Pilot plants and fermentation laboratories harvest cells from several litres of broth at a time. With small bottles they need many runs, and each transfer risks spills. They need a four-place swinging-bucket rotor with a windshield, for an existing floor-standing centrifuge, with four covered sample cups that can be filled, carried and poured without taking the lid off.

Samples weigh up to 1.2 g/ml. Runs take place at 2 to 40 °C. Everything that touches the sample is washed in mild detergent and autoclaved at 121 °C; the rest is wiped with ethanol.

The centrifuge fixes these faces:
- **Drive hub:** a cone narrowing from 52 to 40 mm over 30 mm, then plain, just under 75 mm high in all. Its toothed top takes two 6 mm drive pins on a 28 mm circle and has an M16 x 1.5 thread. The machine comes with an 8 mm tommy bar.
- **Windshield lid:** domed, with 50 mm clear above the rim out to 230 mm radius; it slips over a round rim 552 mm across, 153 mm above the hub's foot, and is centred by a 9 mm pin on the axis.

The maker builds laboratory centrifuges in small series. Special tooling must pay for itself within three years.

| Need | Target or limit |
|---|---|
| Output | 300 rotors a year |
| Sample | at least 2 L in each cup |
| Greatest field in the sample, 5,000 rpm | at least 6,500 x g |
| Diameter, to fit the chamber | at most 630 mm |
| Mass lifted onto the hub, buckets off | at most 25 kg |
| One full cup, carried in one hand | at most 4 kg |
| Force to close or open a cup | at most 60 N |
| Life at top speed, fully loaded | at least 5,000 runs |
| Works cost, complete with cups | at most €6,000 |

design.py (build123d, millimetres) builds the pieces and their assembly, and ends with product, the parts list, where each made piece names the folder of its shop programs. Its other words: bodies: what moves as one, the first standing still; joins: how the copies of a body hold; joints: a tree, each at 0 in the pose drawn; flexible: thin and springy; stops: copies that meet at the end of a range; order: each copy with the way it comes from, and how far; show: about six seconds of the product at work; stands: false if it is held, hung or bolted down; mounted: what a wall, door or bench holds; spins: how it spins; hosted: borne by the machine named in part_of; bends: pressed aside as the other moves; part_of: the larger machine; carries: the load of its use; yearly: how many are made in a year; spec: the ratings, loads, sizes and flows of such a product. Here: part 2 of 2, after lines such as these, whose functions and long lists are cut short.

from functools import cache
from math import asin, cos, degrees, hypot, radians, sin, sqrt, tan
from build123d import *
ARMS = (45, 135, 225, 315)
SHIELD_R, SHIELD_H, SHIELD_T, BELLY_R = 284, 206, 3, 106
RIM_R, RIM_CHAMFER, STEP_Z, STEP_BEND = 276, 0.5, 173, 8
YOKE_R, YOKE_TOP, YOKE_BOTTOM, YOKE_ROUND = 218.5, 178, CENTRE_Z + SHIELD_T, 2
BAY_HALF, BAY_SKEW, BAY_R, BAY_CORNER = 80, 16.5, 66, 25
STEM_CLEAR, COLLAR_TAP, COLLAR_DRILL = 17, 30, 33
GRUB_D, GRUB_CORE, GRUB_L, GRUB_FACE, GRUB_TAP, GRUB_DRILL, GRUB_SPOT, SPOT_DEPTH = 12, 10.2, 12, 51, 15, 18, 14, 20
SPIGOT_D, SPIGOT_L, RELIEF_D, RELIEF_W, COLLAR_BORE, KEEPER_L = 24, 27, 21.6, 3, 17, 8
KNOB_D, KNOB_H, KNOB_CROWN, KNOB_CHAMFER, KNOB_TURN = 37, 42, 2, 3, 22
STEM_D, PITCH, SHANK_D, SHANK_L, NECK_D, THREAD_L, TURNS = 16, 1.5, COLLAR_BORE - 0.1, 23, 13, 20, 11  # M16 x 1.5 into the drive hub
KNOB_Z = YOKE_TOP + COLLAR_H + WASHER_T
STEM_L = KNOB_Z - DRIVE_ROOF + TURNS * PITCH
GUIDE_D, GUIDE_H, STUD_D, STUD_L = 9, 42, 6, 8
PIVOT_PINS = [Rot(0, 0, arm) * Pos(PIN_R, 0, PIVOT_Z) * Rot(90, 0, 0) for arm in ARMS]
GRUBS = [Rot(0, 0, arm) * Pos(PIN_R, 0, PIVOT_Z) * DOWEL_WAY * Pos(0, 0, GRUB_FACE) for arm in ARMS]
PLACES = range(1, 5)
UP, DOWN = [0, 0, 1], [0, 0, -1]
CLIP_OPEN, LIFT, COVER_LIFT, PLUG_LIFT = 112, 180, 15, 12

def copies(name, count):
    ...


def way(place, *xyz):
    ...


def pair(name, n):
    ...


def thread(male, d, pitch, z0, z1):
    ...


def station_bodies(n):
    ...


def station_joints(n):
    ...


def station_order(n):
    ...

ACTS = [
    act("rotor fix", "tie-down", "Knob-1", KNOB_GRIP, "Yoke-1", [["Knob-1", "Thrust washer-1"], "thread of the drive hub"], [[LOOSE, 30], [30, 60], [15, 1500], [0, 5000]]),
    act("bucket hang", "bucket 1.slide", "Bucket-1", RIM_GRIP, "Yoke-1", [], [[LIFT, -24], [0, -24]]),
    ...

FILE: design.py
# At top speed a bucket with its full cup, at most 5.4 kg at 187 mm, pulls outward; each pin bears half of two buckets.
# That speed is for four like loads; two full cups beside two empty ones bend the yoke's necks and allow 4300 rpm
RPM = 5000
BUCKET_PULL = 5.4 * 0.187 * radians(6 * RPM) ** 2
SPIN_LOADS = [{"on": pin, "newtons": round(BUCKET_PULL / sqrt(2), -3), "way": way(place, 1, 0, 0)} for pin, place in zip(copies("Pivot pin", 4), PIVOT_PINS)]

STEEL, AMBER, PALE_AMBER, BLACK = "stainless steel", "clear #e0a860 plastic", "#e6c8a4 plastic", "black anodised"
product = {
    "name": "Swinging-bucket centrifuge rotor, 4 x 2.25 L",
    "yearly": 300,
    "part_of": "floor-standing centrifuge",
    "pieces": {
        "Yoke": {"folder": "yoke", "material": "aluminium 7075-T6", "finish": "#555153 anodised",  # matt black
                 "threads": [thread(False, SPIGOT_D, PITCH, YOKE_TOP, YOKE_TOP - COLLAR_TAP)]},
        "Windshield": {"folder": "windshield", "material": "aluminium 5052-H32", "finish": "#d29a45 anodised"},
        "Pivot pin": {"folder": "pivot_pin", "material": "stainless steel 17-4PH", "finish": STEEL},
        "Bracket": {"folder": "bracket", "material": "aluminium 6061-T6", "finish": BLACK},
        "Collar": {"folder": "collar", "material": "stainless steel 303", "finish": STEEL,
                   "threads": [thread(True, SPIGOT_D, PITCH, -RELIEF_W, -SPIGOT_L), thread(False, STEM_D, PITCH, KEEPER_L - SPIGOT_L, -SPIGOT_L)]},
        "Knob": {"folder": "knob", "material": "stainless steel 17-4PH", "finish": STEEL,
                 "threads": [thread(True, STEM_D, PITCH, THREAD_L - STEM_L, -STEM_L), thread(False, STUD_D, 1, KNOB_H, KNOB_H - STUD_L - 2)]},
        "Guide pin": {"folder": "guide_pin", "material": "stainless steel 303", "finish": STEEL, "threads": [thread(True, STUD_D, 1, -2, -STUD_L)]},
        "Bucket": {"folder": "bucket", "material": "aluminium 7075-T6", "finish": BLACK},
        "Cup": {"folder": "cup", "material": "PPSU", "finish": PALE_AMBER},  # translucent
        "Partition": {"folder": "partition", "material": "PEI", "finish": PALE_AMBER},
        "Gasket": {"folder": "gasket", "material": "silicone", "finish": "#5fa030 silicone"},
        "Cover": {"folder": "cover", "material": "PPSU", "finish": AMBER},
        "Plug": {"folder": "plug", "material": "silicone", "finish": "white silicone"},
        "Clip": {"folder": "clip", "material": "stainless steel 304", "finish": STEEL, "flexible": True},  # hard-drawn, as is the handle
        "Finger loop": {"folder": "finger_loop", "material": "stainless steel 304", "finish": STEEL},
        "Eye": {"folder": "eye", "material": "stainless steel 304", "finish": STEEL},
        "Handle": {"folder": "handle", "material": "stainless steel 304", "finish": STEEL},
        "Vent filter": {"bought": "hydrophobic snap-in vent filter, 7 mm head, for a 5 mm hole", "material": "PP", "finish": "#1478e6 plastic", "grams": 0.15},
        "Drive pin": {"bought": "hardened dowel pin 6 m6 x 30, ISO 8734 C1", "material": "stainless steel 420", "finish": STEEL, "grams": 6.5},
        "Dowel": {"bought": "hardened dowel pin 10 m6 x 28, ISO 8734 C1", "material": "stainless steel 420", "finish": STEEL, "grams": 17},
        "Set screw": {"bought": "ISO4026 M12x12", "finish": STEEL},
        "Bracket screw": {"bought": "ISO7380 M6x16", "finish": STEEL},
        "Hub screw": {"bought": "ISO7380 M6x16", "finish": STEEL},
        "Wall screw": {"bought": "ISO10642 M4x12", "finish": STEEL},
        "Washer": {"bought": "ISO7089 M4", "finish": STEEL},
        "Dome nut": {"bought": "DIN1587 M4", "finish": STEEL},
        "Thrust washer": {"bought": "ISO7089 M16", "finish": STEEL},
    },
    "bodies": {"rotor": ["Yoke-1"], "knob": ["Knob-1", "Guide pin-1"], **{k: v for n in PLACES for k, v in station_bodies(n).items()}},
    "joins": [
        *[[pin, "Yoke-1", "press"] for pin in copies("Pivot pin", 4) + copies("Drive pin", 2)],
        *[[f"Vent filter-{n}", f"Cover-{n}", "snap"] for n in PLACES],
        *[[f"Gasket-{n}", f"Cover-{n}", "press"] for n in PLACES],  # stretched on
        # The glue is thread locker, which a key or spanner can undo
        *[[screw, "Yoke-1", "glue"] for screw in ["Collar-1", *copies("Set screw", 4), *copies("Hub screw", 4), *copies("Bracket screw", 8)]],
        *[[nut, screw, "glue"] for nut, screw in zip(copies("Dome nut", 8), copies("Wall screw", 8))],
        ["Guide pin-1", "Knob-1", "glue"],
        *[[f"Partition-{n}", f"Cup-{n}", "rests"] for n in PLACES],
        *[[part, f"Clip-{n}", "weld"] for n in PLACES for part in (f"Finger loop-{n}", *pair("Eye", n))],  # resistance welds
    ],
    "joints": [
        {"name": "tie-down", "type": "screw", "on": "rotor", "moves": "knob", "at": [0, 0, KNOB_Z], "axis": UP, "pitch": PITCH, "range": [0, 360 * TURNS], "hosted": True},
        *[joint for n in PLACES for joint in station_joints(n)],
    ],
    "bends": [[f"Clip-{n}", f"{name}-{n}"] for n in PLACES for name in ("Cup", "Cover")],
    "order": [
        {"put": ["Yoke-1"]},
        *[{"put": [pin], "from": way(place, 0, 0, 1), "travel": 2 * BAY_HALF} for pin, place in zip(copies("Pivot pin", 4), PIVOT_PINS)],
        *[{"put": [f"{name}-{n}"], "from": way(place, 0, 0, 1), "travel": GRUB_FACE} for n, place in zip(PLACES, GRUBS) for name in ("Dowel", "Set screw")],
        {"put": copies("Drive pin", 2), "from": DOWN, "travel": 100},
        {"put": ["Windshield-1"], "from": DOWN, "travel": SHIELD_H},
        {"put": copies("Hub screw", 4), "from": DOWN, "travel": 30},
        *[{"put": [bracket], "path": [way(Rot(0, 0, arm), RIM_R - SHIELD_R - 0.4, 0, 0), [0, 0, 80]]} for bracket, arm in zip(copies("Bracket", 4), ARMS)],
        {"put": copies("Bracket screw", 8), "from": UP, "travel": 70},
        *[{"put": pair(name, n), "from": way(Rot(0, 0, arm), side, 0, 0), "travel": 15}
          for n, arm in zip(PLACES, ARMS) for name, side in (("Wall screw", 1), ("Washer", -1), ("Dome nut", -1))],
        *[{"put": [part], "from": UP, "travel": STEM_L + 5} for part in ("Collar-1", "Thrust washer-1", "Knob-1", "Guide pin-1")],
        *[step for n in PLACES for step in station_order(n)],
    ],
    "stops": [
        {"joint": "tie-down", "at": 0, "between": ["Knob-1", "Thrust washer-1"]},
        *[{"joint": f"clip {n}", "at": CLIP_OPEN, "between": [f"Clip-{n}", f"Cup-{n}"]} for n in PLACES],
    ],
    "carries": [{"on": [f"Cup-{n}"], "newtons": 27} for n in PLACES],  # 2.25 L at 1.2 g/ml
    "spec": {
        "size": [2 * SHIELD_R, 2 * SHIELD_R, None], "rpm": RPM, "rcf": 7460, "range_c": [2, 40],
        "wetted": [f"{name}-1" for name in ("Cup", "Partition", "Cover", "Gasket", "Plug", "Vent filter")], "meets": ["water", "ethanol", "autoclave"],
        "loads": SPIN_LOADS, "acts": ACTS,
    },
    "stands": False, "mounted": ["Yoke-1"],  # bolted down on the drive hub
    "spins": {"axis": UP, "at": [0, 0, 0]},
    "show": [
        {"move": {"spin": 360, **{f"bucket {n}.turn": 90 for n in PLACES}}, "seconds": 2},
        {"move": {"spin": 720, **{f"bucket {n}.turn": 0 for n in PLACES}}, "seconds": 2},
    ],
}
